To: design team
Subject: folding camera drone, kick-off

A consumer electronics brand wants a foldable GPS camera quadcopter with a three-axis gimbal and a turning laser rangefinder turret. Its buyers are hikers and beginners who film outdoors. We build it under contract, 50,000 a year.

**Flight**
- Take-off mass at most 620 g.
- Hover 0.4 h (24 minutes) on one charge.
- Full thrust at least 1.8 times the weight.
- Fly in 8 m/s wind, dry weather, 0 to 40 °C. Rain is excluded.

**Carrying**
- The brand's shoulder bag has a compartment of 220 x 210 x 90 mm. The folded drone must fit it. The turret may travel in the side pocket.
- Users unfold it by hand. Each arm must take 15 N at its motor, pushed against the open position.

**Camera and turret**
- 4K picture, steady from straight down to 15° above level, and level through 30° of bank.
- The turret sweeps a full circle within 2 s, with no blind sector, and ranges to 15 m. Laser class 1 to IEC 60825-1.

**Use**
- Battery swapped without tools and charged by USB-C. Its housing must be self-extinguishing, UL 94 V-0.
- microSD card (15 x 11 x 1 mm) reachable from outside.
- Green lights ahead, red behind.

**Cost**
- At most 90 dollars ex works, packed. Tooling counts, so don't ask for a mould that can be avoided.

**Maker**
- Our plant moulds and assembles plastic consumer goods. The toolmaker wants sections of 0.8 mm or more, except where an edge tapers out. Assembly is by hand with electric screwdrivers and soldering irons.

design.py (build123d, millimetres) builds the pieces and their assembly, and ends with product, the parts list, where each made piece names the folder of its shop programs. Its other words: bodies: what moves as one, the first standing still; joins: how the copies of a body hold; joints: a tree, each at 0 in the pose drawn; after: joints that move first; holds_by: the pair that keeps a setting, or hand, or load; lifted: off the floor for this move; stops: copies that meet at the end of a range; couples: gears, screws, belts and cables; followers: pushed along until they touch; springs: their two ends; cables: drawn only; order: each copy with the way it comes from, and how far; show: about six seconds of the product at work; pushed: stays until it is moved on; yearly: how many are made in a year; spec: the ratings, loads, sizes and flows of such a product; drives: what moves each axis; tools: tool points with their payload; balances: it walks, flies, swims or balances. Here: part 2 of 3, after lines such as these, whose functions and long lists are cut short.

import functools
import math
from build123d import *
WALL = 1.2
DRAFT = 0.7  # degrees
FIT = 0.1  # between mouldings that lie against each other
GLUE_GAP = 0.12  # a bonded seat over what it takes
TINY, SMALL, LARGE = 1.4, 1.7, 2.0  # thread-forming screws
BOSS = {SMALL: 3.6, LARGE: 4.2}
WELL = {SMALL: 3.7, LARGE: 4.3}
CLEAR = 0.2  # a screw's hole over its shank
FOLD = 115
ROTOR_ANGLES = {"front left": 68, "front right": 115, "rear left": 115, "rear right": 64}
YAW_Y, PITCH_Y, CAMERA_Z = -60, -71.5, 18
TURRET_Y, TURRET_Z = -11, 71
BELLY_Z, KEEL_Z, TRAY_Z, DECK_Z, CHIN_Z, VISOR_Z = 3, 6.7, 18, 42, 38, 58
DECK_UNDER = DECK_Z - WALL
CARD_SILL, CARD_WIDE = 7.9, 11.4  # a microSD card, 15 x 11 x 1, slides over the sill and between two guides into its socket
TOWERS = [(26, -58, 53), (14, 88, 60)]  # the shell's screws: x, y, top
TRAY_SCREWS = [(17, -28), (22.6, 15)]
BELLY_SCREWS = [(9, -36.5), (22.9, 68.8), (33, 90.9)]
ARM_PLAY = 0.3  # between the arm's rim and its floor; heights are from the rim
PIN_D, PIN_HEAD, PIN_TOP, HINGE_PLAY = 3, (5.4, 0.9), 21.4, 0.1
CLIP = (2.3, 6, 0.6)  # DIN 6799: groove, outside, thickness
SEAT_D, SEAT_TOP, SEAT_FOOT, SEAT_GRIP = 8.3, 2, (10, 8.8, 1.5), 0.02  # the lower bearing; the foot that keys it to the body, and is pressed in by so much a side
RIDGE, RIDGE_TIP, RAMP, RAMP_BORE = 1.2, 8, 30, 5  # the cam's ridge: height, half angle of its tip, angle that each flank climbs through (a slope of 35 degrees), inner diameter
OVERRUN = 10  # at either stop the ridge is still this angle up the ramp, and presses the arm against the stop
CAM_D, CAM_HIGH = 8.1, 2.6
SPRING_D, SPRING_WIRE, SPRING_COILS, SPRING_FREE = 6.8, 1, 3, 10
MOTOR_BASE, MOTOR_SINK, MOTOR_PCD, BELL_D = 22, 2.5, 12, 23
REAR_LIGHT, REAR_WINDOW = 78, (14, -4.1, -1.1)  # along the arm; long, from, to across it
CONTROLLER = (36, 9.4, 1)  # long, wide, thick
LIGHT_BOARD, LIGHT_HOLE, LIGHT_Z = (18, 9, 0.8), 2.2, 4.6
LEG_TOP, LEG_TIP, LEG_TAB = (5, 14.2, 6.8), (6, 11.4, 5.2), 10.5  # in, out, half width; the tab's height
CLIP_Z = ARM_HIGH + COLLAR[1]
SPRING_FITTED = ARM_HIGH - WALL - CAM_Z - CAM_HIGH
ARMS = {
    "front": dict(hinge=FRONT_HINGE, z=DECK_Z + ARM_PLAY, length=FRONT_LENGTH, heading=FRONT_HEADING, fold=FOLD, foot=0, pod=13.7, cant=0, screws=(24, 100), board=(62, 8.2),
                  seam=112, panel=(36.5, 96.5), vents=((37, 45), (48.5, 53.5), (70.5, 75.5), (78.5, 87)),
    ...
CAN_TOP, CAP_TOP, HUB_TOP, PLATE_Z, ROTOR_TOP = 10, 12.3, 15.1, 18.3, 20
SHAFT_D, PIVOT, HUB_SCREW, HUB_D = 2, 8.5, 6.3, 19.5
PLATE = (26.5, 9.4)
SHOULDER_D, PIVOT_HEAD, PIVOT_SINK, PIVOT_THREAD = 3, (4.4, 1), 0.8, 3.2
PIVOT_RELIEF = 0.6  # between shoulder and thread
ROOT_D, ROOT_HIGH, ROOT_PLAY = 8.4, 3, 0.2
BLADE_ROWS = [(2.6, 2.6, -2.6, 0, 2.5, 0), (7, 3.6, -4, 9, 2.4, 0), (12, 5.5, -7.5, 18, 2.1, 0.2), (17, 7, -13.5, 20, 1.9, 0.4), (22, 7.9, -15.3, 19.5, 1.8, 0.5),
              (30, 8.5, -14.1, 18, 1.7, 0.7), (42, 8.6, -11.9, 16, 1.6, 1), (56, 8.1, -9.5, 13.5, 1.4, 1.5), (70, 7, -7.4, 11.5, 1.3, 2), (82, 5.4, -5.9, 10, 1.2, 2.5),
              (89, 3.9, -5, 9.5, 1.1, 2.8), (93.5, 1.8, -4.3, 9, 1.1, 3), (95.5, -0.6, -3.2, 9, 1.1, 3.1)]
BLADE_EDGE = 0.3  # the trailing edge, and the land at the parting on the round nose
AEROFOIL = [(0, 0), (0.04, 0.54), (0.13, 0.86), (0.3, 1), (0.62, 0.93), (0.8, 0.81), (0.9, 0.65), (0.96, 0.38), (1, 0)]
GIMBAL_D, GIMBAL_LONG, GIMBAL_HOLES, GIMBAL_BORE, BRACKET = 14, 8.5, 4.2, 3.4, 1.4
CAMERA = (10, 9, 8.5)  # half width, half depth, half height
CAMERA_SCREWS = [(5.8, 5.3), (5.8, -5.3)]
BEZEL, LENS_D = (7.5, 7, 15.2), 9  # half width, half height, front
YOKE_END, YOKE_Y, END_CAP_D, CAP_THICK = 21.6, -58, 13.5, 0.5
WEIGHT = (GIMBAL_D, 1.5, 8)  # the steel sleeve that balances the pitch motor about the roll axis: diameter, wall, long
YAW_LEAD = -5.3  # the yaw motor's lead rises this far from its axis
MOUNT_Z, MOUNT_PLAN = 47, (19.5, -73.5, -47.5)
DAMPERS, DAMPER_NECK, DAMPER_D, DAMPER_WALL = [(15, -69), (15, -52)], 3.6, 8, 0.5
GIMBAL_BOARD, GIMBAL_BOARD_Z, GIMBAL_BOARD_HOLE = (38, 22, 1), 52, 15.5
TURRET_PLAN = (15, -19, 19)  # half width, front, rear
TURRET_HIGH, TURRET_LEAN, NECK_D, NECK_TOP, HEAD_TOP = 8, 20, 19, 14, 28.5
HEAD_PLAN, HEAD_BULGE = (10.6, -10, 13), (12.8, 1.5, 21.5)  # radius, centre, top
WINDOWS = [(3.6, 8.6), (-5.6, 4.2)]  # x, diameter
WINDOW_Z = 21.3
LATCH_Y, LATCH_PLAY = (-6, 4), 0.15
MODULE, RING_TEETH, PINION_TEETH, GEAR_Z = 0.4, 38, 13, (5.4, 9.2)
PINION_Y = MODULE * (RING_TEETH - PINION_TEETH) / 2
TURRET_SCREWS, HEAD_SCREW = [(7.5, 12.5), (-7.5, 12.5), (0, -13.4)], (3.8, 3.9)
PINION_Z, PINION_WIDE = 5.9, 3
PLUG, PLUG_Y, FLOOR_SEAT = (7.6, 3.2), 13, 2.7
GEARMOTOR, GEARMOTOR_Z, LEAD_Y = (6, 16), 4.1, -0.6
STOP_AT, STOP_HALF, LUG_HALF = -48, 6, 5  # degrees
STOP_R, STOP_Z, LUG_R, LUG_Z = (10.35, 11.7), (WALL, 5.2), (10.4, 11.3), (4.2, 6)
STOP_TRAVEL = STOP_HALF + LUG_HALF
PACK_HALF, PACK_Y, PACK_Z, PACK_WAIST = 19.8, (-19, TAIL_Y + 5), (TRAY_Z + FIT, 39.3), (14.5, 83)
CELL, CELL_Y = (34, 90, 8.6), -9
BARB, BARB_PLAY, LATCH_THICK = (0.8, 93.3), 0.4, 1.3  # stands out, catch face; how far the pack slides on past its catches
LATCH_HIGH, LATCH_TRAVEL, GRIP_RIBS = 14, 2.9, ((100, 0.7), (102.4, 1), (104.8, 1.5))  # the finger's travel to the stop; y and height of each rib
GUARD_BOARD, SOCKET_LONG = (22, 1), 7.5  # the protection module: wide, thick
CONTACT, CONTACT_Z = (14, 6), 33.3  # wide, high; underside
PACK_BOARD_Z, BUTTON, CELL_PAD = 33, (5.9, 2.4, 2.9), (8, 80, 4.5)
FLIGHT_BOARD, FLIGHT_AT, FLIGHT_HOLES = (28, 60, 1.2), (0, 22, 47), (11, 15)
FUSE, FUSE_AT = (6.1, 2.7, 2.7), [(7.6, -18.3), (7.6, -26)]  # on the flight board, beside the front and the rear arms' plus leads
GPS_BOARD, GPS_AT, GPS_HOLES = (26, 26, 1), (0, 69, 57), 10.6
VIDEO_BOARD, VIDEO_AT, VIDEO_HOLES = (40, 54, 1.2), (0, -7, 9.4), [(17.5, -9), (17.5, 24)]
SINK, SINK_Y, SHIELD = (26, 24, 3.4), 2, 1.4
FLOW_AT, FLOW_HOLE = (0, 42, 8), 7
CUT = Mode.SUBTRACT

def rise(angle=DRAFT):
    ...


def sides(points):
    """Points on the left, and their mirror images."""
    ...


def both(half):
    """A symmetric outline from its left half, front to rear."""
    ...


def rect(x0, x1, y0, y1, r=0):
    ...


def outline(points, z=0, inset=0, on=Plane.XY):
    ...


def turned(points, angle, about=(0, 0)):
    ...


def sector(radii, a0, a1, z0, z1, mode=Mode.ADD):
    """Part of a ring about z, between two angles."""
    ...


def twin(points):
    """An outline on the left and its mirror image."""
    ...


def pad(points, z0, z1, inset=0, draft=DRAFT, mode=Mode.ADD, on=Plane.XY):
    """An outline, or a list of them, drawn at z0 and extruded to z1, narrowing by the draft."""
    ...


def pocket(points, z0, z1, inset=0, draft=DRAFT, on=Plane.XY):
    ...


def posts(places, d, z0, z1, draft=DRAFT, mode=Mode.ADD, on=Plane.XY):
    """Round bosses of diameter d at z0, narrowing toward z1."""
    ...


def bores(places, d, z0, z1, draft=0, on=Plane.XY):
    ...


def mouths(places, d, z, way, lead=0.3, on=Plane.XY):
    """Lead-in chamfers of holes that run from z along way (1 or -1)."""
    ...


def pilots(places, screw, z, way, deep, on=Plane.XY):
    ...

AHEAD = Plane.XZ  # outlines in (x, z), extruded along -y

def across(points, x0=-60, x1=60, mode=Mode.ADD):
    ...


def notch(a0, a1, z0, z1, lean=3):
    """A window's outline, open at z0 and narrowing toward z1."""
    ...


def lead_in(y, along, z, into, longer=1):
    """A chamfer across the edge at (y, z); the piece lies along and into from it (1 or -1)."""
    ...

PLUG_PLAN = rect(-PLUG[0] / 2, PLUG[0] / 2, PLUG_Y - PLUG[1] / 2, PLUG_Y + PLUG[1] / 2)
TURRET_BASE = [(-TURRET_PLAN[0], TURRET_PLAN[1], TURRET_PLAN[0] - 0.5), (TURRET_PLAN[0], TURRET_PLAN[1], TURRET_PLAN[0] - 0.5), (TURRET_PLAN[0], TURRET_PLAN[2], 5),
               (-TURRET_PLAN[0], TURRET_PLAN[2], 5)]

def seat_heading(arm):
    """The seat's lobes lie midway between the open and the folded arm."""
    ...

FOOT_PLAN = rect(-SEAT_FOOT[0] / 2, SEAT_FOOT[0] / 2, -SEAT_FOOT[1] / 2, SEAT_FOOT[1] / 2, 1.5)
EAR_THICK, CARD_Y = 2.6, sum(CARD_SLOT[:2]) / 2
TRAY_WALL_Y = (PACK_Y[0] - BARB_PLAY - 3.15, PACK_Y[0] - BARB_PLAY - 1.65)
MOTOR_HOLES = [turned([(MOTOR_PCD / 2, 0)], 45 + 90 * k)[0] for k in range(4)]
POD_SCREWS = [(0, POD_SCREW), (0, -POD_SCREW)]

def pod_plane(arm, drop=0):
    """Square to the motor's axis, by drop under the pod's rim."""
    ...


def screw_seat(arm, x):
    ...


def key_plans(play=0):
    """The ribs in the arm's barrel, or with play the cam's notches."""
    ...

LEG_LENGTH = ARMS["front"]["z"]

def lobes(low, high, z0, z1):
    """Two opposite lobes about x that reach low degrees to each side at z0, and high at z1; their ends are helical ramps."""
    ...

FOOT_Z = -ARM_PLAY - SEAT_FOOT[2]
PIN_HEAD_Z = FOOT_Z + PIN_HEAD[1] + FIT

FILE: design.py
def make_hinge_seat():
    """The arm's lower bearing, with the lobes that the cam climbs over between the open and the folded arm."""
    half = FOLD / 2 + OVERRUN - RIDGE_TIP
    with BuildPart() as seat:
        pad(FOOT_PLAN, -ARM_PLAY, FOOT_Z + 0.3, draft=0)
        pad(FOOT_PLAN, FOOT_Z + 0.3, FOOT_Z, draft=45)
        posts([(0, 0)], SEAT_D, -ARM_PLAY, SEAT_TOP, 0.6)
        add(lobes(half, half - RAMP, SEAT_TOP, SEAT_TOP + RIDGE))
        bores([(0, 0)], PIN_D + 0.05, FOOT_Z, SEAT_TOP)
        bores([(0, 0)], PIN_HEAD[0] + 0.3, FOOT_Z, PIN_HEAD_Z)
    return seat.part


def make_hinge_cam():
    with BuildPart() as cam:
        posts([(0, 0)], CAM_D, 0, CAM_HIGH - 0.3, 0)
        posts([(0, 0)], CAM_D, CAM_HIGH - 0.3, CAM_HIGH, 45)
        add(lobes(RIDGE_TIP, RIDGE_TIP + RAMP, -RIDGE, 0))
        pocket(key_plans(0.1), 0, CAM_HIGH, draft=0)
        bores([(0, 0)], PIN_D + 0.2, 0, CAM_HIGH)
    return cam.part


GROOVE_Z = (CLIP_Z - FIT, CLIP_Z + CLIP[2])


def pin_profile(grooved=True):
    r, (d, high) = PIN_D / 2, PIN_HEAD
    groove = [(r, GROOVE_Z[0]), (CLIP[0] / 2, GROOVE_Z[0]), (CLIP[0] / 2, GROOVE_Z[1]), (r, GROOVE_Z[1])] * grooved
    return [(0, PIN_HEAD_Z - high), (d / 2 - 0.25, PIN_HEAD_Z - high), (d / 2, PIN_HEAD_Z - high + 0.25), (d / 2, PIN_HEAD_Z), (r, PIN_HEAD_Z), *groove, (r, PIN_TOP - 0.5),
            (r - 0.3, PIN_TOP), (0, PIN_TOP)]


def make_hinge_pin():
    with BuildPart() as pin:
        turned_part(pin_profile())
    return pin.part


def make_hinge_spring():
    # the room that its coils take
    with BuildPart() as spring:
        posts([(0, 0)], SPRING_D, 0, SPRING_FITTED, 0)
        bores([(0, 0)], SPRING_D - 2 * SPRING_WIRE, 0, SPRING_FITTED)
    return spring.part


# ---------------------------------------------------------------- rotors
def turned_part(profile):
    """A solid of revolution about z, from its (radius, z) outline."""
    return revolve(outline(profile, on=AHEAD), Axis.Z)


CAP_HOLES = sides([(PIVOT, 0)]) + [(0, HUB_SCREW), (0, -HUB_SCREW)]


def make_motor_stator():
    """Base, bearing tube and the twelve wound teeth of an 1806 outrunner."""
    with BuildPart() as stator:
        turned_part([(SHAFT_D / 2 + 0.02, -MOTOR_SINK), (MOTOR_BASE / 2, -MOTOR_SINK), (MOTOR_BASE / 2, 0), (7.6, 0), (7.6, 1), (4, 1), (4, 8), (SHAFT_D / 2 + 0.02, 8)])
        pad([turned([(3.8, -0.7), (8.2, -1.5), (8.2, -1.9), (8.8, -1.9), (8.8, 1.9), (8.2, 1.9), (8.2, 1.5), (3.8, 0.7)], 30 * k) for k in range(12)], 1.8, 7.8, draft=0)
        bores(MOTOR_HOLES, 2, -MOTOR_SINK, 1)
        pocket(rect(-10.4, -7.8, -2.4, 2.4), -MOTOR_SINK, 0, draft=0)
    return stator.part


def make_motor_can():
    with BuildPart() as can:
        turned_part([(BELL_D / 2 - 0.8, 0.3), (BELL_D / 2, 0.3), (BELL_D / 2, CAN_TOP), (BELL_D / 2 - 0.8, CAN_TOP)])
        pad([turned(rect(9.3, 10.75, -1.8, 1.8), 360 / 14 * k) for k in range(14)], 1.6, 8, draft=0)  # magnets
    return can.part


def make_motor_cap():
    with BuildPart() as cap:
        turned_part([(SHAFT_D / 2, 8.6), (BELL_D / 2 - 0.8, 8.6), (BELL_D / 2 - 0.8, CAN_TOP), (BELL_D / 2, CAN_TOP), (BELL_D / 2, CAN_TOP + 0.5), (10.3, CAP_TOP),
                     (SHAFT_D / 2, CAP_TOP)])
        bores(CAP_HOLES, 2, 8.6, CAP_TOP)
        bores(CAP_HOLES[:2], 2.1, CAP_TOP - PIVOT_RELIEF, CAP_TOP)
        bores([turned([(8, 0)], 42 + 90 * k + 6 * (k % 2))[0] for k in range(4)], 4, 8.6, CAP_TOP)
    return cap.part


def make_motor_shaft():
    with BuildPart() as shaft:
        turned_part([(0, -MOTOR_SINK - 0.6), (1.8, -MOTOR_SINK - 0.6), (1.8, -MOTOR_SINK - 0.1), (SHAFT_D / 2, -MOTOR_SINK - 0.1), (SHAFT_D / 2, ROTOR_TOP - 0.2),
                     (SHAFT_D / 2 - 0.3, ROTOR_TOP + 0.1), (0, ROTOR_TOP + 0.1)])
    return shaft.part


PLATE_PLAN = rect(-PLATE[0] / 2, PLATE[0] / 2, -PLATE[1] / 2, PLATE[1] / 2, PLATE[1] / 2 - 0.5)


def make_hub():
    with BuildPart() as hub:
        posts([(0, 0)], HUB_D, CAP_TOP, HUB_TOP, 6)
        pad(PLATE_PLAN, CAP_TOP, HUB_TOP, 0.3, 2)
        posts([(0, 0)], 6.4, HUB_TOP, PLATE_Z)
        bores(CAP_HOLES[:2], SHOULDER_D + FIT, CAP_TOP, HUB_TOP)
        bores(CAP_HOLES[2:], 2 + CLEAR, CAP_TOP, HUB_TOP)
        bores(CAP_HOLES[2:], 4.3, HUB_TOP - 1.7, HUB_TOP)
        bores([(0, 0)], SHAFT_D + 0.05, CAP_TOP, PLATE_Z)
        mouths([(0, 0)], SHAFT_D + 0.05, CAP_TOP, 1)
    return hub.part


def make_hub_plate():
    with BuildPart() as plate:
        pad(PLATE_PLAN, PLATE_Z, ROTOR_TOP - 0.5, draft=2)
        pad(PLATE_PLAN, ROTOR_TOP - 0.5, ROTOR_TOP, (ROTOR_TOP - 0.5 - PLATE_Z) * rise(2), 45)
        bores(CAP_HOLES[:2], SHOULDER_D + FIT, PLATE_Z, ROTOR_TOP)
        bores(CAP_HOLES[:2], PIVOT_HEAD[0] + 0.3, ROTOR_TOP - PIVOT_SINK, ROTOR_TOP)
        bores([(0, 0)], SHAFT_D + FIT, PLATE_Z, ROTOR_TOP)
        mouths([(0, 0)], SHAFT_D + FIT, ROTOR_TOP, -1, 0.5)
    return plate.part


def camber(row, share, hand=1):
    """The point (y, z) of the camber line at a share of the chord from the leading edge."""
    _, lead, trail, angle, _, lift = row
    a, b = lift + lead * rise(angle) * 0.8, lift + trail * rise(angle)
    return hand * (lead + (trail - lead) * share), a + (b - a) * share + (lead - trail) * 0.12 * share * (1 - share) * bool(angle)


def build_blade(hand):
    """The pivot is the origin; hand 1 turns anticlockwise."""
    sections, knots = [], [math.sqrt(share) - math.sqrt(1.05 - share) + 1.1 for share, _ in AEROFOIL]  # they round the nose, and less so the tail
    for row in BLADE_ROWS:
        x, thick = row[0], row[4]
        edge = max(BLADE_EDGE, thick - (row[1] - row[2]) / 4)
        line = [(*camber(row, share, hand), edge + (thick - edge) * full) for share, full in AEROFOIL]
        upper, lower = ([(x, y, z + s * t / 2) for y, z, t in line] for s in (1, -1))
        upper_edge, lower_edge = (Edge.make_spline(side, parameters=knots) for side in (upper, lower))
        sections.append(Wire([upper_edge, Edge.make_line(upper[-1], lower[-1]), lower_edge, Edge.make_line(lower[0], upper[0])]))
    with BuildPart() as blade:
        add(Solid.make_loft(sections))
        posts([(0, 0)], ROOT_D, -ROOT_HIGH / 2, ROOT_HIGH / 2, 0)
        bores([(0, 0)], SHOULDER_D + ROOT_PLAY, -ROOT_HIGH, ROOT_HIGH)
    return blade.part


def make_anticlockwise_blade():
    return build_blade(1)


def make_clockwise_blade():
    return build_blade(-1)


SHOULDER_LONG = ROTOR_TOP - PIVOT_SINK - CAP_TOP  # the shoulder is drawn down on the motor's cap, with no plastic in the clamp
PIVOT_SOCKET = (1.5, 1.2)  # across flats, deep


def pivot_profile(thread_d=2):
    (d, high), tip = PIVOT_HEAD, -SHOULDER_LONG - PIVOT_THREAD
    return [(0, tip), (thread_d / 2 - 0.2, tip), (thread_d / 2, tip + 0.3), (thread_d / 2, -SHOULDER_LONG), (SHOULDER_D / 2, -SHOULDER_LONG), (SHOULDER_D / 2, 0),
            (d / 2, 0), (d / 2, high - 0.3), (d / 2 - 0.3, high), (0, high)]


def make_blade_screw():
    with BuildPart() as screw:
        turned_part(pivot_profile())
        with BuildSketch(Plane.XY.offset(PIVOT_HEAD[1])):
            RegularPolygon(PIVOT_SOCKET[0] / 2, 6, major_radius=False)
        extrude(amount=-PIVOT_SOCKET[1], mode=CUT)
    return screw.part


# ---------------------------------------------------------------- gimbal
GIMBAL_SCREWS = sides([(GIMBAL_HOLES, 0)])
ROLL_Y = (YOKE_Y + BRACKET, YOKE_Y + BRACKET + GIMBAL_LONG)  # faces of the roll motor: rotor, stator
YAW_Z = MOUNT_Z - GIMBAL_LONG
YOKE_IN = CAMERA[0] + GIMBAL_LONG


def make_gimbal_stator():
    """Its mounting face is z = 0; the hollow shaft carries the leads of what follows."""
    with BuildPart() as stator:
        turned_part([(GIMBAL_BORE / 2, 0), (GIMBAL_D / 2, 0), (GIMBAL_D / 2, 1.8), (5.7, 1.8), (5.7, 5.4), (2.1, 5.4), (2.1, GIMBAL_LONG - 0.4),
                     (GIMBAL_BORE / 2, GIMBAL_LONG - 0.4)])
        bores(GIMBAL_SCREWS, 1.6, 0, 3.4)
    return stator.part


def make_gimbal_rotor():
    with BuildPart() as rotor:
        turned_part([(2.13, GIMBAL_LONG), (2.13, 5.5), (5.9, 5.5), (5.9, 2), (GIMBAL_D / 2, 2), (GIMBAL_D / 2, GIMBAL_LONG)])
        bores(GIMBAL_SCREWS, 1.6, 5.5, GIMBAL_LONG)
    return rotor.part


def motor_holes(z0, z1, on):
    bores(GIMBAL_SCREWS, 1.6 + CLEAR, z0, z1, on=on)
    bores([(0, 0)], GIMBAL_BORE + 0.2, z0, z1, on=on)


def make_damper():
    """A hollow ball between two necks, soft enough for the gimbal to swing at about 35 Hz, well under the rotors' 85."""
    high, neck, ball = MOUNT_Z - DECK_Z, DAMPER_NECK / 2, DAMPER_D / 2
    outside = [(neck + 0.1, -WALL - 1), (2.5, -WALL - 0.4), (2.5, -WALL), (neck, -WALL), (neck, 0), (2.5, 0), (ball, 1.1)]
    inside = [(neck - 0.8, -WALL - 1), (neck - 0.8, DAMPER_WALL), (2.35, DAMPER_WALL), (ball - DAMPER_WALL, 1.35)]
    whole = lambda half: half + [(r, high - z) for r, z in half[::-1]]
    with BuildPart() as damper:
        turned_part(whole(outside) + whole(inside)[::-1])
    return damper.part


def make_gimbal_plate():
    board_posts = sides([(GIMBAL_BOARD_HOLE, YAW_Y - 0.5)])
    with BuildPart() as plate:
        pad(rect(-MOUNT_PLAN[0], MOUNT_PLAN[0], *MOUNT_PLAN[1:], 4), MOUNT_Z, MOUNT_Z + WALL, draft=0)
        posts(board_posts, BOSS[SMALL], GIMBAL_BOARD_Z, MOUNT_Z + WALL, -DRAFT)
        pilots(board_posts, SMALL, GIMBAL_BOARD_Z, -1, GIMBAL_BOARD_Z - MOUNT_Z)
        bores(sides(DAMPERS), DAMPER_NECK, MOUNT_Z, MOUNT_Z + WALL)
        motor_holes(MOUNT_Z, MOUNT_Z + WALL, Plane((0, YAW_Y, 0)))
        bores([(0, YAW_Y + YAW_LEAD)], 2.6, MOUNT_Z, MOUNT_Z + WALL)
    return plate.part


ROLL_PLANE = Plane((0, 0, CAMERA_Z), (1, 0, 0), (0, 1, 0))  # its z is the product's y
PITCH_PLANE = Plane((0, PITCH_Y, CAMERA_Z), (0, 1, 0), (1, 0, 0))  # its z is the product's x
YAW_ARM_HALF = GIMBAL_D / 2 + 0.5
LEADS_Z, LEADS_SLOT = CAMERA_Z + 13, (2, 5, 7.2, 9.4)  # the leads' window in the yaw arm; their slot in the yoke: from, to, and how far aft of the pitch axis


def make_yaw_arm():
    back, half, under = ROLL_Y[1], YAW_ARM_HALF, YAW_Z - BRACKET
    with BuildPart() as bracket:
        pad([(-half, YAW_Y - half, half - 0.5), (half, YAW_Y - half, half - 0.5), (half, back + BRACKET + 0.3, 0), (-half, back + BRACKET + 0.3, 0)], YAW_Z, under,
            draft=0)
        across([(back - 0.3, under), (back, CAMERA_Z + 7.2), (back, CAMERA_Z - 7), (back + BRACKET, CAMERA_Z - 7), (back + BRACKET, CAMERA_Z + 7.2),
                (back + BRACKET + 0.3, under)], -half, half)
        pad(twin(rect(half - WALL - 0.4, half, back - 6.5, back + 0.5)), under, under - 10)
        across([(back - 6.6, under - 0.3), (back - 0.2, under - 10), (back - 0.2, under - 10.1), (back - 6.6, under - 10.1)], mode=CUT)
        pad([(-half + 0.5, CAMERA_Z - 7, 6.5), (half - 0.5, CAMERA_Z - 7, 6.5), (half, YAW_Z, 0), (-half, YAW_Z, 0)], 40, 80, draft=0, mode=Mode.INTERSECT, on=AHEAD)
        motor_holes(under, YAW_Z, Plane((0, YAW_Y, 0)))
        motor_holes(back - 0.1, back + 2, ROLL_PLANE)
        bores([(0, CAMERA_Z - LEADS_Z)], GIMBAL_BORE + 0.2, back - 1, back + 2, on=ROLL_PLANE)
    return bracket.part


YOKE_HALF, YOKE_CREST = GIMBAL_D / 2, 10.5


def leads_slot(mode=CUT):
    z0, z1, y0, y1 = LEADS_SLOT
    pad(rect(y0, y1, z0, z1), YOKE_IN - 0.5, YOKE_END + 1, draft=0, mode=mode, on=PITCH_PLANE)
    pad(rect(2.5, y1, z0, z1), YOKE_IN + BRACKET, YOKE_END + 1, draft=0, mode=mode, on=PITCH_PLANE)


def make_yoke():
    r, back = YOKE_HALF, YOKE_Y + BRACKET
    plan = [(-YOKE_END, PITCH_Y - r - 1, 0), (-YOKE_IN, PITCH_Y - r - 1, 0), (-YOKE_IN, YOKE_Y, 3), (YOKE_IN, YOKE_Y, 3), (YOKE_IN, PITCH_Y - r - 1, 0),
            (YOKE_END, PITCH_Y - r - 1, 0),
            (YOKE_END, PITCH_Y + r, 0), (YOKE_IN + 2, back, 4), (-YOKE_IN - 2, back, 4), (-YOKE_END, PITCH_Y + r, 0)]
    with BuildPart() as yoke:
        for s in (1, -1):
            pad(plan, CAMERA_Z, CAMERA_Z + s * (YOKE_CREST + 1), draft=0.55)
        across([(PITCH_Y - r, CAMERA_Z - r - 0.1, r - 0.3), (back, CAMERA_Z - r + 0.7, 0), (back, CAMERA_Z + YOKE_CREST, 1), (PITCH_Y + 6.5, CAMERA_Z + YOKE_CREST, 4),
                (PITCH_Y + 1.5, CAMERA_Z + r + 0.1, 1),
                (PITCH_Y - r, CAMERA_Z + r + 0.1, r - 0.3)], mode=Mode.INTERSECT)
        for s in (1, -1):
            bores([(0, 0)], GIMBAL_D - 2.2, s * (YOKE_IN + BRACKET), s * (YOKE_END + 1), on=PITCH_PLANE)
        motor_holes(YOKE_IN, YOKE_END, PITCH_PLANE)
        leads_slot()
        posts([(0, 0)], 6, -YOKE_IN - 1, -YOKE_END + 0.2, 0, on=PITCH_PLANE)
        bores([(0, 0)], PIN_D + GLUE_GAP, -YOKE_IN, -YOKE_END, on=PITCH_PLANE)
        bores([(0, 0)], GIMBAL_BORE + 0.2, YOKE_Y, back, on=ROLL_PLANE)
        bores(GIMBAL_SCREWS, 1.6 + CLEAR, YOKE_Y, back, on=ROLL_PLANE)
    return yoke.part


def make_end_cap():
    with BuildPart() as cap:
        Cylinder(END_CAP_D / 2, CAP_THICK, align=(Align.CENTER, Align.CENTER, Align.MIN))
    return cap.part


# the camera's halves lie in the plane of the pitch axis: x runs aft, y up, z to the left
CAMERA_PLAN = rect(-CAMERA[1], CAMERA[1], -CAMERA[2], CAMERA[2], 3.2)
BEZEL_PLAN = rect(-BEZEL[0], BEZEL[0], -BEZEL[1], BEZEL[1], 4.5)
SENSOR = (13.4, -1.6, 1)  # the sensor board: height, its front face, thickness
CAMERA_FRONT = Plane((0, 0, 0), (0, 0, 1), (-1, 0, 0))  # its z looks out of the lens


def camera_window(mode=CUT):
    pad(rect(-BEZEL[0] + 1.2, BEZEL[0] - 1.2, -BEZEL[1] + 1.7, BEZEL[1] - 1.7, 3), CAMERA[1] - 2, CAMERA[1] + 2, -0.05, 0, mode, CAMERA_FRONT)


def camera_half(s):
    half = CAMERA[0]
    pad(CAMERA_PLAN, 0, s * (half - 0.6))
    pad(CAMERA_PLAN, s * (half - 0.6), s * half, (half - 0.6) * rise(), 45)
    pocket(CAMERA_PLAN, 0, s * (half - BRACKET), WALL)
    camera_window()
    # the sensor board slides between ribs
    ribs = [rect(x, x + WALL, t * (SENSOR[0] / 2 - 0.9), t * (CAMERA[2] - 0.8)) for x in (SENSOR[1] - WALL - FIT, SENSOR[1] + SENSOR[2] + FIT) for t in (1, -1)]
    pad(ribs, s * (half - BRACKET), s * (half - BRACKET - 3), draft=0)


def make_left_camera_half():
    with BuildPart() as case:
        camera_half(1)
        posts(CAMERA_SCREWS, 4.4, 0, CAMERA[0] - BRACKET, -DRAFT)
        pilots(CAMERA_SCREWS, SMALL, 0, 1, 7)
        motor_holes(CAMERA[0] - 2, CAMERA[0], Plane.XY)
    return case.part


BEARING = (3, 7, 3)  # 683


def make_right_camera_half():
    end = -YOKE_IN + 0.3
    with BuildPart() as case:
        camera_half(-1)
        posts([(0, 0)], WEIGHT[0] - 2 * WEIGHT[1] - GLUE_GAP / 2, -CAMERA[0], end, 0.55)
        bores([(0, 0)], BEARING[1] + GLUE_GAP, end, end + BEARING[2])
        mouths([(0, 0)], BEARING[1] + GLUE_GAP, end, 1)
        bores([(0, 0)], BEARING[1] + 1.5, -CAMERA[0] + BRACKET, end + BEARING[2] + WALL, DRAFT)
        bores([(0, 0)], BEARING[1] - 1.2, end, -CAMERA[0])
        posts(CAMERA_SCREWS, WELL[SMALL] + 1.6, 0, -CAMERA[0] + 0.7, -0.55)
        bores(CAMERA_SCREWS, WELL[SMALL] - 0.3, -WALL, -CAMERA[0], -0.55)
        bores(CAMERA_SCREWS, SMALL + CLEAR, 0, -WALL)
    return case.part


def make_balance_sleeve():
    d, wall, long = WEIGHT
    with BuildPart() as sleeve:
        posts([(0, 0)], d, 0, long, 0)
        bores([(0, 0)], d - 2 * wall, 0, long)
    return sleeve.part


def make_lens_bezel():
    """It looks along z."""
    neck = rect(-BEZEL[0] + 1.2, BEZEL[0] - 1.2, -BEZEL[1] + 1.7, BEZEL[1] - 1.7, 3)
    with BuildPart() as bezel:
        pad(BEZEL_PLAN, CAMERA[1] + 0.05, BEZEL[2] - 1.5, draft=1.5)
        pad(BEZEL_PLAN, BEZEL[2] - 1.5, BEZEL[2], (BEZEL[2] - 1.55 - CAMERA[1]) * rise(1.5), 35)
        pad(neck, CAMERA[1] + 0.05, CAMERA[1] - WALL, draft=0)
        bores([(0, 0)], LENS_D - 0.8, BEZEL[2], CAMERA[1] - 2, -DRAFT)
        mouths([(0, 0)], LENS_D - 0.8, BEZEL[2], -1, 0.8)
    return bezel.part


def make_camera_module():
    """Sensor board with its inertial sensor, holder and M8 lens; it looks along z."""
    with BuildPart() as module:
        pad(rect(-CAMERA[0] + BRACKET + 0.1, CAMERA[0] - BRACKET - 0.1, -SENSOR[0] / 2, SENSOR[0] / 2), -SENSOR[1] - SENSOR[2], -SENSOR[1], draft=0)
        pad(rect(-4.6, 4.6, -4.6, 4.6), -SENSOR[1], 6, draft=0)
        turned_part([(0, 6), (4, 6), (4, BEZEL[2] - 0.9), (3, BEZEL[2] - 0.9), (2.6, BEZEL[2] - 1.4), (1.5, BEZEL[2] - 0.8), (0, BEZEL[2] - 0.6)])
    return module.part


# ---------------------------------------------------------------- turret: its axis at the seat is the origin
def gear_outline(teeth, tip, root, thin):
    """Involute teeth of 20 degrees between the radii root and tip; thin is taken off each tooth's width."""
    pitch = MODULE * teeth / 2
    base, inv = pitch * math.cos(math.radians(20)), lambda a: math.tan(a) - a
    half = lambda r: (math.pi * MODULE / 2 - thin) / (2 * pitch) + inv(math.radians(20)) - inv(math.acos(min(base / r, 1)))
    edges, ends = [], []
    for k in range(teeth):
        flanks = [[Vector(r, 0).rotate(Axis.Z, math.degrees(2 * math.pi * k / teeth + s * half(r))) for r in (max(root, base), (max(root, base) + tip) / 2, tip)]
                  for s in (-1, 1)]
        feet = [f[0] * (root / f[0].length) for f in flanks]
        edges += [Edge.make_three_point_arc(*f) for f in flanks] + [Edge.make_line(flanks[0][2], flanks[1][2])]
        edges += [Edge.make_line(p, f[0]) for p, f in zip(feet, flanks) if root < base]
        ends.append(feet)
    return Face(Wire(edges + [Edge.make_line(a[1], b[0]) for a, b in zip(ends, ends[1:] + ends[:1])]))


def turret_skin(wall=0, mode=Mode.ADD):
    pad(TURRET_BASE, 0, TURRET_HIGH - wall, wall / math.cos(math.radians(TURRET_LEAN)), TURRET_LEAN, mode)


def latch_slits(mode=CUT, reach=20):
    for y in (LATCH_Y[0] - 1.18, LATCH_Y[1] - 0.02):
        across(notch(y, y + 1.2, -1, TURRET_HIGH - WALL - 0.3, 0.7), -reach, reach, mode)


def make_turret_base():
    half = TURRET_PLAN[0]
    with BuildPart() as base:
        turret_skin()
        turret_skin(WALL, CUT)
        latch_slits()
        hook = [(half - 1.3, 0), (half - 1.1, -3.4), (half - 0.1, -3.4), (half + 0.6, -WALL - 0.6), (half + 0.6, -WALL - LATCH_PLAY), (half, -WALL - LATCH_PLAY),
                (half, 0)]
        pad(twin(hook), -LATCH_Y[1], -LATCH_Y[0], draft=0, on=AHEAD)
        grip = [(half - z * rise(TURRET_LEAN) + out, z) for z, out in ((2, -0.3), (2, 0), (2.6, 0.2), (5, 0.35), (5.3, -0.3))]
        pad(twin(grip), -LATCH_Y[1] + 2, -LATCH_Y[0] - 2, draft=0, on=AHEAD)
        posts(TURRET_SCREWS, BOSS[SMALL], FLOOR_SEAT, TURRET_HIGH - WALL, -DRAFT)
        pilots(TURRET_SCREWS, SMALL, FLOOR_SEAT, 1, 4.35)
        bores([(0, 0)], NECK_D + 0.25, TURRET_HIGH - 2, TURRET_HIGH)
    return base.part


def make_turret_floor():
    well = [(0, PINION_Y)]
    with BuildPart() as floor:
        pad(TURRET_BASE, 0, WALL, WALL / math.cos(math.radians(TURRET_LEAN)) + 0.15, TURRET_LEAN)
        pocket(twin(rect(TURRET_PLAN[0] - 2.7, TURRET_PLAN[0], LATCH_Y[0] - 0.3, LATCH_Y[1] + 0.3)), 0, WALL, draft=0)
        posts([(0, 0)], NECK_D + 1.4, GEAR_Z[0] - FIT, WALL, -DRAFT)  # the ring runs on this rib
        track = STOP_HALF + STOP_TRAVEL  # the sliding stop's
        sector((NECK_D / 2, STOP_R[1] + 1.05), STOP_AT - track - 6, STOP_AT + track + 6, WALL, LUG_Z[0] - 0.2)
        sector((STOP_R[0] - 0.1, STOP_R[1] + 0.15), STOP_AT - track, STOP_AT + track, WALL, LUG_Z[0], CUT)
        bores([(0, 0)], NECK_D - 0.8, GEAR_Z[0], WALL, DRAFT)
        posts(well, GEARMOTOR[0] + 2.4, 0, -8)
        posts(well, GEARMOTOR[0] + 2.4, 0, GEARMOTOR_Z + WALL)
        bores(well, GEARMOTOR[0] + GLUE_GAP, GEARMOTOR_Z, -8, -0.55)
        mouths(well, GEARMOTOR[0] + 0.3, -8, 1, 0.15)
        bores(well, 3, GEARMOTOR_Z, GEAR_Z[0])
        bores([(0, LEAD_Y)], 1.4, 0, WALL)  # the motor's lead
        posts(TURRET_SCREWS, WELL[SMALL] + 1.6, FLOOR_SEAT, WALL, 0)
        bores(TURRET_SCREWS, WELL[SMALL] - 0.3, 0, FLOOR_SEAT - WALL)
        bores(TURRET_SCREWS, SMALL + CLEAR, 0, FLOOR_SEAT)
        pocket(PLUG_PLAN, 0, 3, -GLUE_GAP / 2, 0)
        pocket(turned(rect(8.4, 11, -1.8, 1.8), 61), WALL + 0.8, GEAR_Z[0], draft=0)  # the leads pass the rib here
    return floor.part


HEAD_SCREWS = sides([HEAD_SCREW])

def make_turret_ring():
    pitch = MODULE * RING_TEETH / 2
    with BuildPart() as gear:
        posts([(0, 0)], NECK_D, GEAR_Z[0], TURRET_HIGH + 0.2, 0)
        posts([(0, 0)], NECK_D, TURRET_HIGH + 0.2, NECK_TOP, 3)
        posts([(0, 0)], NECK_D + 2.6, GEAR_Z[0], TURRET_HIGH - WALL - FIT, 0)
        sector(LUG_R, STOP_AT + 180 - LUG_HALF, STOP_AT + 180 + LUG_HALF, *LUG_Z)
        # the teeth stand inward from the wall, up to the web
        extrude(gear_outline(RING_TEETH, pitch + 1.25 * MODULE, pitch - 0.7 * MODULE, -0.05).rotate(Axis.Z, 90).moved(Location((0, 0, GEAR_Z[0]))),
                NECK_TOP - WALL - GEAR_Z[0], dir=(0, 0, 1), mode=CUT)
        posts([(0, 0)], 5.8, GEAR_Z[1], NECK_TOP - WALL, -DRAFT)  # it guides the leads, and keeps the pinion on its shaft
        bores([(0, 0)], 3.5, GEAR_Z[1], NECK_TOP, DRAFT)
        bores(HEAD_SCREWS, SMALL + CLEAR, GEAR_Z[1], NECK_TOP)
    return gear.part


def make_turret_stop():
    with BuildPart() as stop:
        sector(STOP_R, -STOP_HALF, STOP_HALF, *STOP_Z)
    return stop.part


MOTOR_SHAFT = (1.5, 1.2)  # diameter, over its flat


def flat_shaft(z0, z1, play=0, mode=Mode.ADD):
    section = Face(Wire.make_circle(MOTOR_SHAFT[0] / 2 + play)) & Face.make_rect(4, 4).moved(Location((MOTOR_SHAFT[1] - MOTOR_SHAFT[0] / 2 + play - 2, 0)))
    extrude(section.moved(Location((0, 0, z0))), z1 - z0, dir=(0, 0, 1), mode=mode)


def make_turret_pinion():
    pitch = MODULE * PINION_TEETH / 2
    with BuildPart() as pinion:
        extrude(gear_outline(PINION_TEETH, pitch + MODULE, pitch - 1.25 * MODULE, 0.05).rotate(Axis.Z, 90), PINION_WIDE, dir=(0, 0, 1))
        flat_shaft(0, PINION_WIDE, -0.015, CUT)
    return pinion.part


def make_gearmotor():
    with BuildPart() as motor:
        posts([(0, 0)], GEARMOTOR[0], 0, -GEARMOTOR[1], 0)
        bores([(0, 0)], MOTOR_SHAFT[0] + 0.04, 0, -3)
    return motor.part


def make_gearmotor_shaft():
    with BuildPart() as shaft:
        posts([(0, 0)], MOTOR_SHAFT[0], -2.9, 0.5, 0)
        flat_shaft(0.5, 4.9)
    return shaft.part


HEAD = rect(-HEAD_PLAN[0], HEAD_PLAN[0], *HEAD_PLAN[1:], 1.8)
HEAD_FACE = rect(-8.8, 8.8, NECK_TOP + 1.6, HEAD_TOP - 2, 1)


def head_body(wall=0, mode=Mode.ADD):
    pad(HEAD, NECK_TOP, HEAD_TOP - 1.2 - wall / 2, wall, mode=mode)
    pad(HEAD, HEAD_TOP - 1.2 - wall / 2, HEAD_TOP - wall, wall + (HEAD_TOP - 1.2 - wall / 2 - NECK_TOP) * rise(), 40, mode)
    with BuildPart() as bulge:
        posts([(0, HEAD_BULGE[1])], 2 * (HEAD_BULGE[0] - wall), NECK_TOP, HEAD_BULGE[2] - wall, 1.5)
        pad(rect(-20, 20, HEAD_PLAN[1] + 2.5, HEAD_PLAN[2] - 2.5), NECK_TOP, HEAD_TOP, draft=0, mode=Mode.INTERSECT)
    add(bulge.part, mode=mode)


def make_turret_head():
    front = -HEAD_PLAN[1]
    with BuildPart() as head:
        head_body()
        head_body(WALL, CUT)
        posts(HEAD_SCREWS, BOSS[SMALL], NECK_TOP + WALL, HEAD_TOP - 1, -DRAFT)
        pilots(HEAD_SCREWS, SMALL, NECK_TOP + WALL, 1, 8)
        pad(twin(rect(6, 7.4, -2.1, 1)), HEAD_TOP - 1, WINDOW_Z - 2, draft=0.55)  # behind the laser module
        pad(rect(-9.2, 9.2, 0.6 - front, WALL + 0.3 - front), NECK_TOP + WALL + FIT, HEAD_TOP - 1, draft=-DRAFT)
        pad(HEAD_FACE, front - 0.4, front + 1, draft=0, mode=CUT, on=AHEAD)
        for x, d in WINDOWS:
            bores([(x, WINDOW_Z)], d, front - 2, front + 1, on=AHEAD)
    return head.part


def make_head_floor():
    with BuildPart() as floor:
        pad(HEAD, NECK_TOP, NECK_TOP + WALL, WALL + FIT, 0)
        with BuildPart() as bulge:
            posts([(0, HEAD_BULGE[1])], 2 * (HEAD_BULGE[0] - WALL - FIT), NECK_TOP, NECK_TOP + WALL, 0)
            pad(rect(-20, 20, HEAD_PLAN[1] + 2.6, HEAD_PLAN[2] - 2.6), NECK_TOP, HEAD_TOP, draft=0, mode=Mode.INTERSECT)
        pad(twin(rect(6, 7, -8, -3)), NECK_TOP + WALL, WINDOW_Z - 4.85, draft=0)
        bores([(0, 0)], 3.4, NECK_TOP, NECK_TOP + WALL)
        bores(HEAD_SCREWS, SMALL + CLEAR, NECK_TOP, NECK_TOP + WALL)
    return floor.part


def make_laser_module():
    front = -HEAD_PLAN[1] - WALL - 0.55
    with BuildPart() as module:
        pad(rect(-8.7, 8.7, WINDOW_Z - 4.8, WINDOW_Z + 4.8, 0.8), 2.2, front, draft=0, on=AHEAD)
        for x, d in WINDOWS:  # each lens stands in a ring
            bores([(x, WINDOW_Z)], d - 1.4, front, front - 0.8, 35, AHEAD)
            posts([(x, WINDOW_Z)], d / 2, front - 0.8, front, 40, on=AHEAD)
    return module.part


def make_turret_plug():
    with BuildPart() as plug:
        pad(rect(-PLUG[0] / 2, PLUG[0] / 2, -PLUG[1] / 2, PLUG[1] / 2), -3.5, WALL + 1.5, draft=0)
        pocket(rect(-0.5, 0.5, PLUG[1] / 2 - 0.5, PLUG[1] / 2), -3.5, 0, draft=0)
    return plug.part


def make_turret_socket():
    body = rect(-PLUG[0] / 2, PLUG[0] / 2, -PLUG[1] / 2, PLUG[1] / 2)
    with BuildPart() as socket:
        pad(body, -5, -FIT, -1, 0)
        pad(body, -WALL - 1, -WALL, -2, 0)
        pocket(body, -3.5, 0, -0.03, 0)
        pad(rect(-0.45, 0.45, PLUG[1] / 2 - 0.45, PLUG[1] / 2 + 0.1), -3.5, -FIT, draft=0)
    return socket.part


# ---------------------------------------------------------------- battery
PACK = both([(PACK_HALF - 0.1, PACK_Y[0], 2), (PACK_HALF - 0.1, PACK_WAIST[1], 0), (PACK_WAIST[0], PACK_WAIST[1], 0), (PACK_WAIST[0], PACK_Y[1], 2)])
LATCH_X, LATCH_END = (PACK_HALF - 0.1 - LATCH_THICK, PACK_HALF - 0.1), PACK_Y[1] + 0.6
PACK_LATCH = [(LATCH_X[0] - 1.2, PACK_WAIST[1] - 0.5, 0), (LATCH_X[1], PACK_WAIST[1] - 0.5, 0), (LATCH_X[1], BARB[1] - 4, 0), (PACK_HALF + BARB[0], BARB[1] - 0.7, 0),
              (PACK_HALF + BARB[0], BARB[1], 0), (LATCH_X[1], BARB[1], 0),
              *[(LATCH_X[1] + out, y + along, 0) for y, high in GRIP_RIBS for out, along in ((0, -0.7), (high, -0.45), (high, 0.45), (0, 0.7))][:-1],
              (LATCH_X[1], LATCH_END, 0), (LATCH_X[0], LATCH_END, 0), (LATCH_X[0], PACK_WAIST[1] - 0.2, 1.1), (LATCH_X[0] - 1.2, PACK_WAIST[1] - 0.2, 0)]
PACK_BOARD = (25, 13.5, 1)
PACK_BOARD_Y = PACK_Y[1] - 1.5 - PACK_BOARD[1] / 2
BUTTON_X, USB_X, BLADE_CONTACTS = 7, -4.5, (-4.5, -1.5, 1.5, 4.5)


def pack_windows(mode=CUT):
    top = PACK_Z[1] + 1
    pad(rect(-CONTACT[0] / 2 - 0.05, CONTACT[0] / 2 + 0.05, CONTACT_Z, top), -PACK_Y[0] - 2, -PACK_Y[0] + 1, draft=0, mode=mode, on=AHEAD)
    pad([rect(USB_X - 4.7, USB_X + 4.7, PACK_BOARD_Z + 0.8, top), rect(BUTTON_X - 3.1, BUTTON_X + 3.1, PACK_BOARD_Z + 1.1, top)], -PACK_Y[1] - 1, -PACK_Y[1] + 2, draft=0,
        mode=mode, on=AHEAD)


def make_battery_case():
    board_posts = sides([(10, PACK_BOARD_Y - 3)])
    with BuildPart() as case:
        pad(PACK, *PACK_Z[::-1], draft=0.55)
        pad(twin(PACK_LATCH), PACK_Z[1], PACK_Z[1] - LATCH_HIGH, draft=0.55)
        stop = rect(PACK_WAIST[0] - 0.5, LATCH_X[0] - LATCH_TRAVEL, GRIP_RIBS[1][0] - 1, GRIP_RIBS[1][0] + 0.4)
        pad(twin(stop), PACK_Z[1], PACK_Z[1] - LATCH_HIGH, draft=0.55)  # a pinched latch lands here, under the finger
        lead_in(PACK_Y[0], 1, PACK_Z[0], 1)
        pocket(PACK, PACK_Z[1], PACK_Z[0] + 1, 1.1, 0.55)
        pad(twin(rect(8, 18.8, CELL_Y - 1.35, CELL_Y - 0.35)), PACK_Z[0] + 12, PACK_Z[0] + 1, draft=-0.55)
        posts(board_posts, BOSS[SMALL], PACK_BOARD_Z, PACK_Z[0] + 1, -0.55)
        pilots(board_posts, SMALL, PACK_BOARD_Z, -1, 10)
        pack_windows()
    return case.part


def make_battery_lid():
    with BuildPart() as lid:
        pad(PACK, PACK_Z[1], PACK_Z[1] + WALL, draft=3)
        pad(twin(rect(PACK_HALF - 2.3, PACK_HALF - 1.3, -12, 78)), PACK_Z[1], PACK_Z[1] - 1.2, draft=0)
        pad([rect(USB_X - 4.6, USB_X + 4.6, PACK_Y[1] - 1.1, PACK_Y[1]), rect(BUTTON_X - 3, BUTTON_X + 3, PACK_Y[1] - 1.1, PACK_Y[1])], PACK_Z[1], PACK_BOARD_Z + 4.3,
            draft=0)
        lead_in(PACK_Y[0], 1, PACK_Z[1] + WALL, -1)
    return lid.part


def make_power_button():
    """Of PC rated V-0 at 1 mm, and clear, so that it also shows the pack's lamps; it is pressed along -y."""
    with BuildPart() as button:
        pad(rect(-BUTTON[0] / 2, BUTTON[0] / 2, 0, BUTTON[1]), 0, BUTTON[2], draft=0)
        pad(rect(-4, 4, -1, 0), 0, BUTTON[2], draft=0)
    return button.part


def make_cell():
    with BuildPart() as cell:
        pad(rect(-CELL[0] / 2, CELL[0] / 2, 0, CELL[2], 2), -CELL[1], 0, draft=0, on=AHEAD)
    return cell.part


def make_cell_pad():
    """At its free thickness; the lid squeezes it by a third."""
    with BuildPart() as foam:
        pad(rect(-CELL_PAD[0] / 2, CELL_PAD[0] / 2, -CELL_PAD[1] / 2, CELL_PAD[1] / 2, 1), 0, CELL_PAD[2], draft=0)
    return foam.part


def make_pack_module():
    w, d, t = PACK_BOARD
    with BuildPart() as module:
        pad(rect(-w / 2, w / 2, -d / 2, d / 2, 1), 0, t, draft=0)
        pad(rect(USB_X - 4.45, USB_X + 4.45, t, t + 3.2, 1.4), -d / 2 - 1.2, -d / 2 + 6, draft=0, on=AHEAD)
        pad(rect(BUTTON_X - 2.3, BUTTON_X + 2.3, d / 2 - 3.95, d / 2 - 0.95), t, t + 2.6, draft=0)
        pad(twin(rect(1, 6, -5.5, -0.5)), t, t + 1, draft=0)
        bores(sides([(10, -3)]), SMALL + CLEAR, 0, t)
    return module.part


def make_protection_module():
    """It stands behind the socket, whose pins are soldered into it, and takes the cells' tabs; y = 0 is its front face."""
    (w, t), high = GUARD_BOARD, CONTACT_Z + CONTACT[1] - 0.05 - CELL_Z
    with BuildPart() as module:
        pad(rect(-w / 2, w / 2, 0, t), 0, high, draft=0)
        pad(twin(rect(1, 7, -1, 0)), 2, 7, draft=0)  # transistors
        pad(rect(-5, 5, -2, 0), 9, 12, draft=0)  # fuse
    return module.part


def make_pack_socket():
    """It slides into the case's front wall, y = 0, between two flanges."""
    w, h = CONTACT[0] / 2, CONTACT[1] - 0.05
    with BuildPart() as socket:
        pad(rect(-w, w, 0, SOCKET_LONG), 0, h, draft=0)
        pad([rect(-w - 1.2, w + 1.2, *flange) for flange in ((1.2, 2.2), (-0.8, 0))], 0, h, draft=0)
        pocket([rect(x - 0.4, x + 0.4, -1, 5.5) for x in BLADE_CONTACTS], 1, h - 1, draft=0)
        pocket([rect(x - 1.1, x + 1.1, 0.3, h - 0.3) for x in BLADE_CONTACTS], 0.8, 0, draft=42, on=AHEAD)  # funnels
    return socket.part


def make_battery_plug():
    """It slides into the tray's front wall between two flanges; y = 0 is the wall's rear face."""
    w, h, wall = CONTACT[0] / 2, DECK_UNDER - CONTACT_Z - 0.05, TRAY_WALL_Y[1] - TRAY_WALL_Y[0]
    with BuildPart() as plug:
        pad(rect(-w, w, -wall - 1.5, 0.8), 0, h, draft=0)
        pad([rect(-w - 1.2, w + 1.2, *flange) for flange in ((-wall - 1, -wall), (0, 0.85))], 0, h, draft=0)
        pad([turned(both([(0.39, 0), (0.39, 6), (0.1, 6.7)]), 0, (x, 0)) for x in BLADE_CONTACTS], 1.05, CONTACT[1] - 1.1, draft=0)
    return plug.part


# ---------------------------------------------------------------- boards and modules
def bare_board(size, holes, corner=1):
    w, d, t = size
    with BuildPart() as board:
        with BuildSketch():
            RectangleRounded(w, d, corner)
            with Locations(*holes or [(0, 0)]):
                Circle((SMALL + CLEAR) / 2, mode=CUT if holes else Mode.PRIVATE)
        extrude(amount=t)
    return board.part


FLIGHT_SCREWS = sides([FLIGHT_HOLES, (FLIGHT_HOLES[0], -FLIGHT_HOLES[1])])
GIMBAL_BOARD_SCREWS = sides([(GIMBAL_BOARD_HOLE, 0)])
GPS_SCREWS = [(GPS_HOLES, GPS_HOLES), (-GPS_HOLES, -GPS_HOLES)]
# where the leads meet the boards
POLES = ("plus", "signal", "minus")
FLIGHT_IN = {"plus": (2.6, -24), "minus": (-2.6, -24)}
FLIGHT_OUT = {f"{end} {side}": {pole: (s * (7.2 + 2.3 * k), y) for k, pole in enumerate(POLES)} for end, y in (("front", -21.5), ("rear", -27))
              for side, s in (("left", 1), ("right", -1))}
FLIGHT_PLUGS = {"turret": (0, -15), "gimbal": (9, -8.5), "video": (-8.5, -8.5)}
GIMBAL_PINS = 5  # JST SH at both ends of the gimbal's lead, the last pin empty: it carries the pack's voltage, and no other plug has five
# the video module's sockets are all on its underside, and are plugged before the belly closes: x, y of the front face, wide
VIDEO_PLUGS = {"front left": (3.6, -30, 2.6), "camera": (-1, -24, 9), "supply": (-10, -26, 6), "front right": (-15, -31, 2.6), "flow": (0, 16.5, 6)}
GIMBAL_IN, GIMBAL_SENSOR, GIMBAL_OUT = 5.8, 14.3, {"yaw": -11.8, "roll": 0, "pitch": 11.8}
CONTROLLER_IN = {pole: (-16.5, 2.7 * (1 - k)) for k, pole in enumerate(POLES)}
CONTROLLER_OUT, CONTROLLER_LIGHT, LIGHT_IN = [(10.5, y) for y in (2.75, 0, -2.75)], (-14.2, 0), (-7.8, -0.2)
LIGHT_POLES = (0.8, -0.8)  # plus and minus of a light's lead, across the controller and the light board


def make_flight_board():
    return bare_board(FLIGHT_BOARD, FLIGHT_SCREWS)


def make_arm_fuse():
    w, d, t = FUSE
    with BuildPart() as fuse:
        pad(rect(-w / 2, w / 2, -d / 2, d / 2), 0, t, draft=0)
    return fuse.part


def make_gimbal_board():
    return bare_board(GIMBAL_BOARD, GIMBAL_BOARD_SCREWS)


def make_speed_controller():
    return bare_board(CONTROLLER, [], 0.5)


def make_light_board():
    return bare_board(LIGHT_BOARD, [(0, LIGHT_HOLE)])


def make_satellite_module():
    with BuildPart() as module:
        add(bare_board(GPS_BOARD, GPS_SCREWS))
        pad(rect(-9, 9, -9, 9, 2), GPS_BOARD[2], GPS_BOARD[2] + 4, draft=0)  # the ceramic patch
        pad(rect(-6, 6, -8, 8), -2.2, 0, draft=0)
    return module.part


def make_video_module():
    card = CARD_Y - VIDEO_AT[1]
    with BuildPart() as module:
        add(bare_board(VIDEO_BOARD, sides(VIDEO_HOLES)))
        pad(rect(-11, 11, SINK_Y - VIDEO_AT[1] - 11, SINK_Y - VIDEO_AT[1] + 11), -SHIELD, 0, draft=0)  # shield
        pad(rect(6, VIDEO_BOARD[0] / 2, card - 6.4, card + 6.4), -1.8, 0, draft=0)  # microSD socket, push to eject
        pocket(rect(6.5, VIDEO_BOARD[0] / 2, card - CARD_WIDE / 2, card + CARD_WIDE / 2), CARD_SILL - FIT - VIDEO_AT[2], -0.25, draft=0)
        pad([rect(x - w / 2, x + w / 2, y - VIDEO_AT[1], y - VIDEO_AT[1] + 3) for x, y, w in VIDEO_PLUGS.values()], -1.6, 0, draft=0)
        pad(rect(-8, 8, -4, 12), VIDEO_BOARD[2], VIDEO_BOARD[2] + 1.6, draft=0)  # radio
    return module.part


SINK_FINS, SINK_FIN, SINK_BASE = 9, 1, 1.2


def sink_section():
    w, _, high = SINK
    pitch = (w - SINK_FIN) / (SINK_FINS - 1)
    fins = [p for k in range(SINK_FINS) for x in [-w / 2 + k * pitch] for p in ((x, -SINK_BASE), (x, -high), (x + SINK_FIN, -high), (x + SINK_FIN, -SINK_BASE))]
    return [(-w / 2, 0), *fins[1:-1], (w / 2, 0)]


def make_heat_sink():
    with BuildPart() as sink:
        pad(sink_section(), -SINK[1] / 2, SINK[1] / 2, draft=0, on=AHEAD)
    return sink.part


def make_flow_camera():
    with BuildPart() as module:
        add(bare_board((19, 12, 1), sides([(FLOW_HOLE, 0)])))
        pad(rect(-3.5, 3.5, -3.5, 3.5), -2.2, 0, draft=0)
        posts([(0, 0)], 5, -2.2, -4.2, 0)
    return module.part


ANTENNA = (5, 19, 0.6)
ANTENNA_LEAN = math.degrees(math.atan(0.45 / (LEG_LENGTH / 2 + 2)))  # it sticks to the leg's inner wall
ANTENNA_X = LEG_TOP[0] - 0.05 + WALL + 3 * rise(ANTENNA_LEAN)


def make_antenna():
    with BuildPart() as antenna:
        Box(ANTENNA[2], ANTENNA[0], ANTENNA[1], align=(Align.MIN, Align.CENTER, Align.MAX))
    return antenna.part


# ---------------------------------------------------------------- standard parts
@functools.cache
def pan_screw(d, length, tapping):
    """ISO 7045 or a thread-forming screw, with a cross recess."""
    head, high, tip = (1.9 * d, 0.83 * d, (0.1 * d, 0.8 * d)) if tapping else (2 * d, 0.8 * d, (0.38 * d, 0.12 * d))
    with BuildPart() as screw:
        turned_part([(0, -length), (tip[0], -length), (d / 2, tip[1] - length), (d / 2, 0), (head / 2, 0), (head / 2, high / 2), (head / 3, high), (0, high)])
        pocket([turned(rect(-0.45 * d, 0.45 * d, -0.1 * d, 0.1 * d), a) for a in (0, 90)], high, high / 2, draft=0)
    return screw.part


@functools.cache
def dowel(length):
    with BuildPart() as pin:
        turned_part([(0, 0), (PIN_D / 2 - 0.3, 0), (PIN_D / 2, 0.3), (PIN_D / 2, length - 0.3), (PIN_D / 2 - 0.3, length), (0, length)])
    return pin.part


def make_hinge_clip():
    groove, outside, thick = CLIP
    with BuildPart() as clip:
        posts([(0, 0)], outside, 0, thick, 0)
        bores([(0, 0)], groove, 0, thick)
        pocket([(0, -0.42 * groove), (outside / 2, -0.5 * groove), (outside / 2, 0.5 * groove), (0, 0.42 * groove)], 0, thick, draft=0)
    return clip.part


def bearing_ring(bore, outside):
    with BuildPart() as race:
        turned_part(rect(bore / 2, outside / 2, 0, BEARING[2]))
    return race.part


def make_foot():
    with BuildPart() as foot:
        turned_part([(0, -BELLY_Z), (3.35, -BELLY_Z), (4, 0), (0, 0)])
    return foot.part


# ---------------------------------------------------------------- places
CORNERS = list(ROTOR_ANGLES)
KIND = {c: ARMS[c.split()[0]] for c in CORNERS}
HAND = {c: 1 if "left" in c else -1 for c in CORNERS}
SPIN = {"front left": -1, "front right": 1, "rear left": 1, "rear right": -1}  # 1 is anticlockwise
ARM_AT = {c: Location((HAND[c] * KIND[c]["hinge"][0], KIND[c]["hinge"][1], KIND[c]["z"]), 90 + HAND[c] * (KIND[c]["heading"] - 90)) for c in CORNERS}
POD_AT = {c: ARM_AT[c] * Location((KIND[c]["length"], 0, 0)) for c in CORNERS}
MOTOR_AT = {c: ARM_AT[c] * Location(pod_plane(KIND[c])) for c in CORNERS}
ROTOR_AT = {c: MOTOR_AT[c] * Location((0, 0, 0), ROTOR_ANGLES[c] - ARM_AT[c].orientation.Z) for c in CORNERS}
BLADE_AT = {(c, k): ROTOR_AT[c] * Location((0, 0, 0), 180 * k) * Location((PIVOT, 0, (HUB_TOP + PLATE_Z) / 2)) for c in CORNERS for k in (0, 1)}
SEAT_AT = {c: Location(ARM_AT[c].position, 90 + HAND[c] * (seat_heading(KIND[c]) - 90)) for c in CORNERS}
HALF_TURN = {c: Location((0, 0, 0), 90 - 90 * HAND[c]) for c in CORNERS}
LIGHT_AT = {c: (ARM_AT[c] * Location((KIND[c]["board"][0], 0, 0)) * HALF_TURN[c] if "front" in c else ARM_AT[c] * Location((REAR_LIGHT, 0,
        KIND[c]["foot"]))) * Location((0, 0, LIGHT_Z)) for c in CORNERS}
CONTROLLER_AT = {c: ARM_AT[c] * Location((KIND[c]["board"][0], 0, KIND[c]["board"][1])) for c in CORNERS}
FRONT, REAR = CORNERS[:2], CORNERS[2:]
FLIP = Rotation(180, 0, 0)
YAW_AT = Location((0, YAW_Y, MOUNT_Z)) * FLIP
ROLL_AT = Location(Plane((0, ROLL_Y[1], CAMERA_Z), (1, 0, 0), (0, -1, 0)))
PITCH_AT = Location(Plane((YOKE_IN, PITCH_Y, CAMERA_Z), (0, 1, 0), (-1, 0, 0)))
CAMERA_AT, LENS_AT = Location(PITCH_PLANE), Location(Plane((0, PITCH_Y, CAMERA_Z), (1, 0, 0), (0, -1, 0)))
TURRET_AT = Location((0, TURRET_Y, TURRET_Z))
GEARMOTOR_AT = TURRET_AT * Location((0, PINION_Y, GEARMOTOR_Z))
GIMBAL_BOARD_AT = (0, YAW_Y - 0.5, GIMBAL_BOARD_Z)
CELL_Z = PACK_Z[0] + 1
HOME = Location()


def down(frame, places, z):
    """Screws driven along -z of a frame, their heads bearing at z."""
    return [frame * Location((*p[:2], z)) for p in places]


def up(frame, places, z):
    return [p * FLIP for p in down(frame, places, z)]


# screws by kind: for each use, its body and the places
SCREWS = {
    "Body screw": {"shell": ("frame", [p for x, y, top in TOWERS for p in up(HOME, sides([(x, y)]), top - WALL)]),
                   "tray": ("frame", up(HOME, sides(TRAY_SCREWS), TRAY_Z - WALL)),
                   "belly": ("frame", up(HOME, sides(BELLY_SCREWS), KEEL_Z - WALL))},
    "Cover screw": {**{f"{c} cover": (f"{c} arm", [p for x in KIND[c]["screws"] for p in up(ARM_AT[c], [(x, 0)], screw_seat(KIND[c], x) - WALL)]) for c in CORNERS},
                    **{f"{c} leg": (f"{c} arm", up(POD_AT[c], POD_SCREWS, 3 - WALL)) for c in FRONT},
                    "camera": ("camera", up(CAMERA_AT, CAMERA_SCREWS, -WALL)),
                    "head": ("turret", up(TURRET_AT, HEAD_SCREWS, NECK_TOP - WALL))},
    "Short screw": {**{f"{c} light": (f"{c} arm", down(LIGHT_AT[c], [(0, LIGHT_HOLE)], LIGHT_BOARD[2])) for c in CORNERS},
                    "flow": ("frame", down(Location(FLOW_AT), sides([(FLOW_HOLE, 0)]), 1))},
    "Board screw": {"flight": ("frame", down(Location(FLIGHT_AT), FLIGHT_SCREWS, FLIGHT_BOARD[2])),
                    "gimbal": ("frame", down(Location(GIMBAL_BOARD_AT), GIMBAL_BOARD_SCREWS, GIMBAL_BOARD[2])),
                    "satellite": ("frame", down(Location(GPS_AT), GPS_SCREWS, GPS_BOARD[2])),
                    "video": ("frame", up(Location(VIDEO_AT), sides(VIDEO_HOLES), 0)),
                    "pack": ("frame", down(HOME, sides([(10, PACK_BOARD_Y - 3)]), PACK_BOARD_Z + PACK_BOARD[2])),
                    "turret": ("frame", up(TURRET_AT, TURRET_SCREWS, FLOOR_SEAT - WALL))},
    "Motor screw": {**{f"{c} motor": (f"{c} arm", up(MOTOR_AT[c], MOTOR_HOLES, -MOTOR_SINK - WALL)) for c in CORNERS},
                    **{f"{c} hub": (f"{c} rotor", down(ROTOR_AT[c], CAP_HOLES[2:], HUB_TOP - 1.7)) for c in CORNERS}},
    "Gimbal screw": {"yaw stator": ("frame", up(YAW_AT, GIMBAL_SCREWS, -WALL)), "yaw rotor": ("yaw arm", down(YAW_AT, GIMBAL_SCREWS, GIMBAL_LONG + BRACKET)),
                     "roll stator": ("yaw arm", up(ROLL_AT, GIMBAL_SCREWS, -BRACKET)), "roll rotor": ("yoke", down(ROLL_AT, GIMBAL_SCREWS, GIMBAL_LONG + BRACKET)),
                     "pitch stator": ("yoke", up(PITCH_AT, GIMBAL_SCREWS, -BRACKET)), "pitch rotor": ("camera", down(PITCH_AT, GIMBAL_SCREWS, GIMBAL_LONG + BRACKET))},
    "Blade screw": {f"{c} blades": (f"{c} rotor", down(ROTOR_AT[c], CAP_HOLES[:2], ROTOR_TOP - PIVOT_SINK)) for c in CORNERS},
}


def screw_places(kind):
    return [p for _, places in SCREWS[kind].values() for p in places]
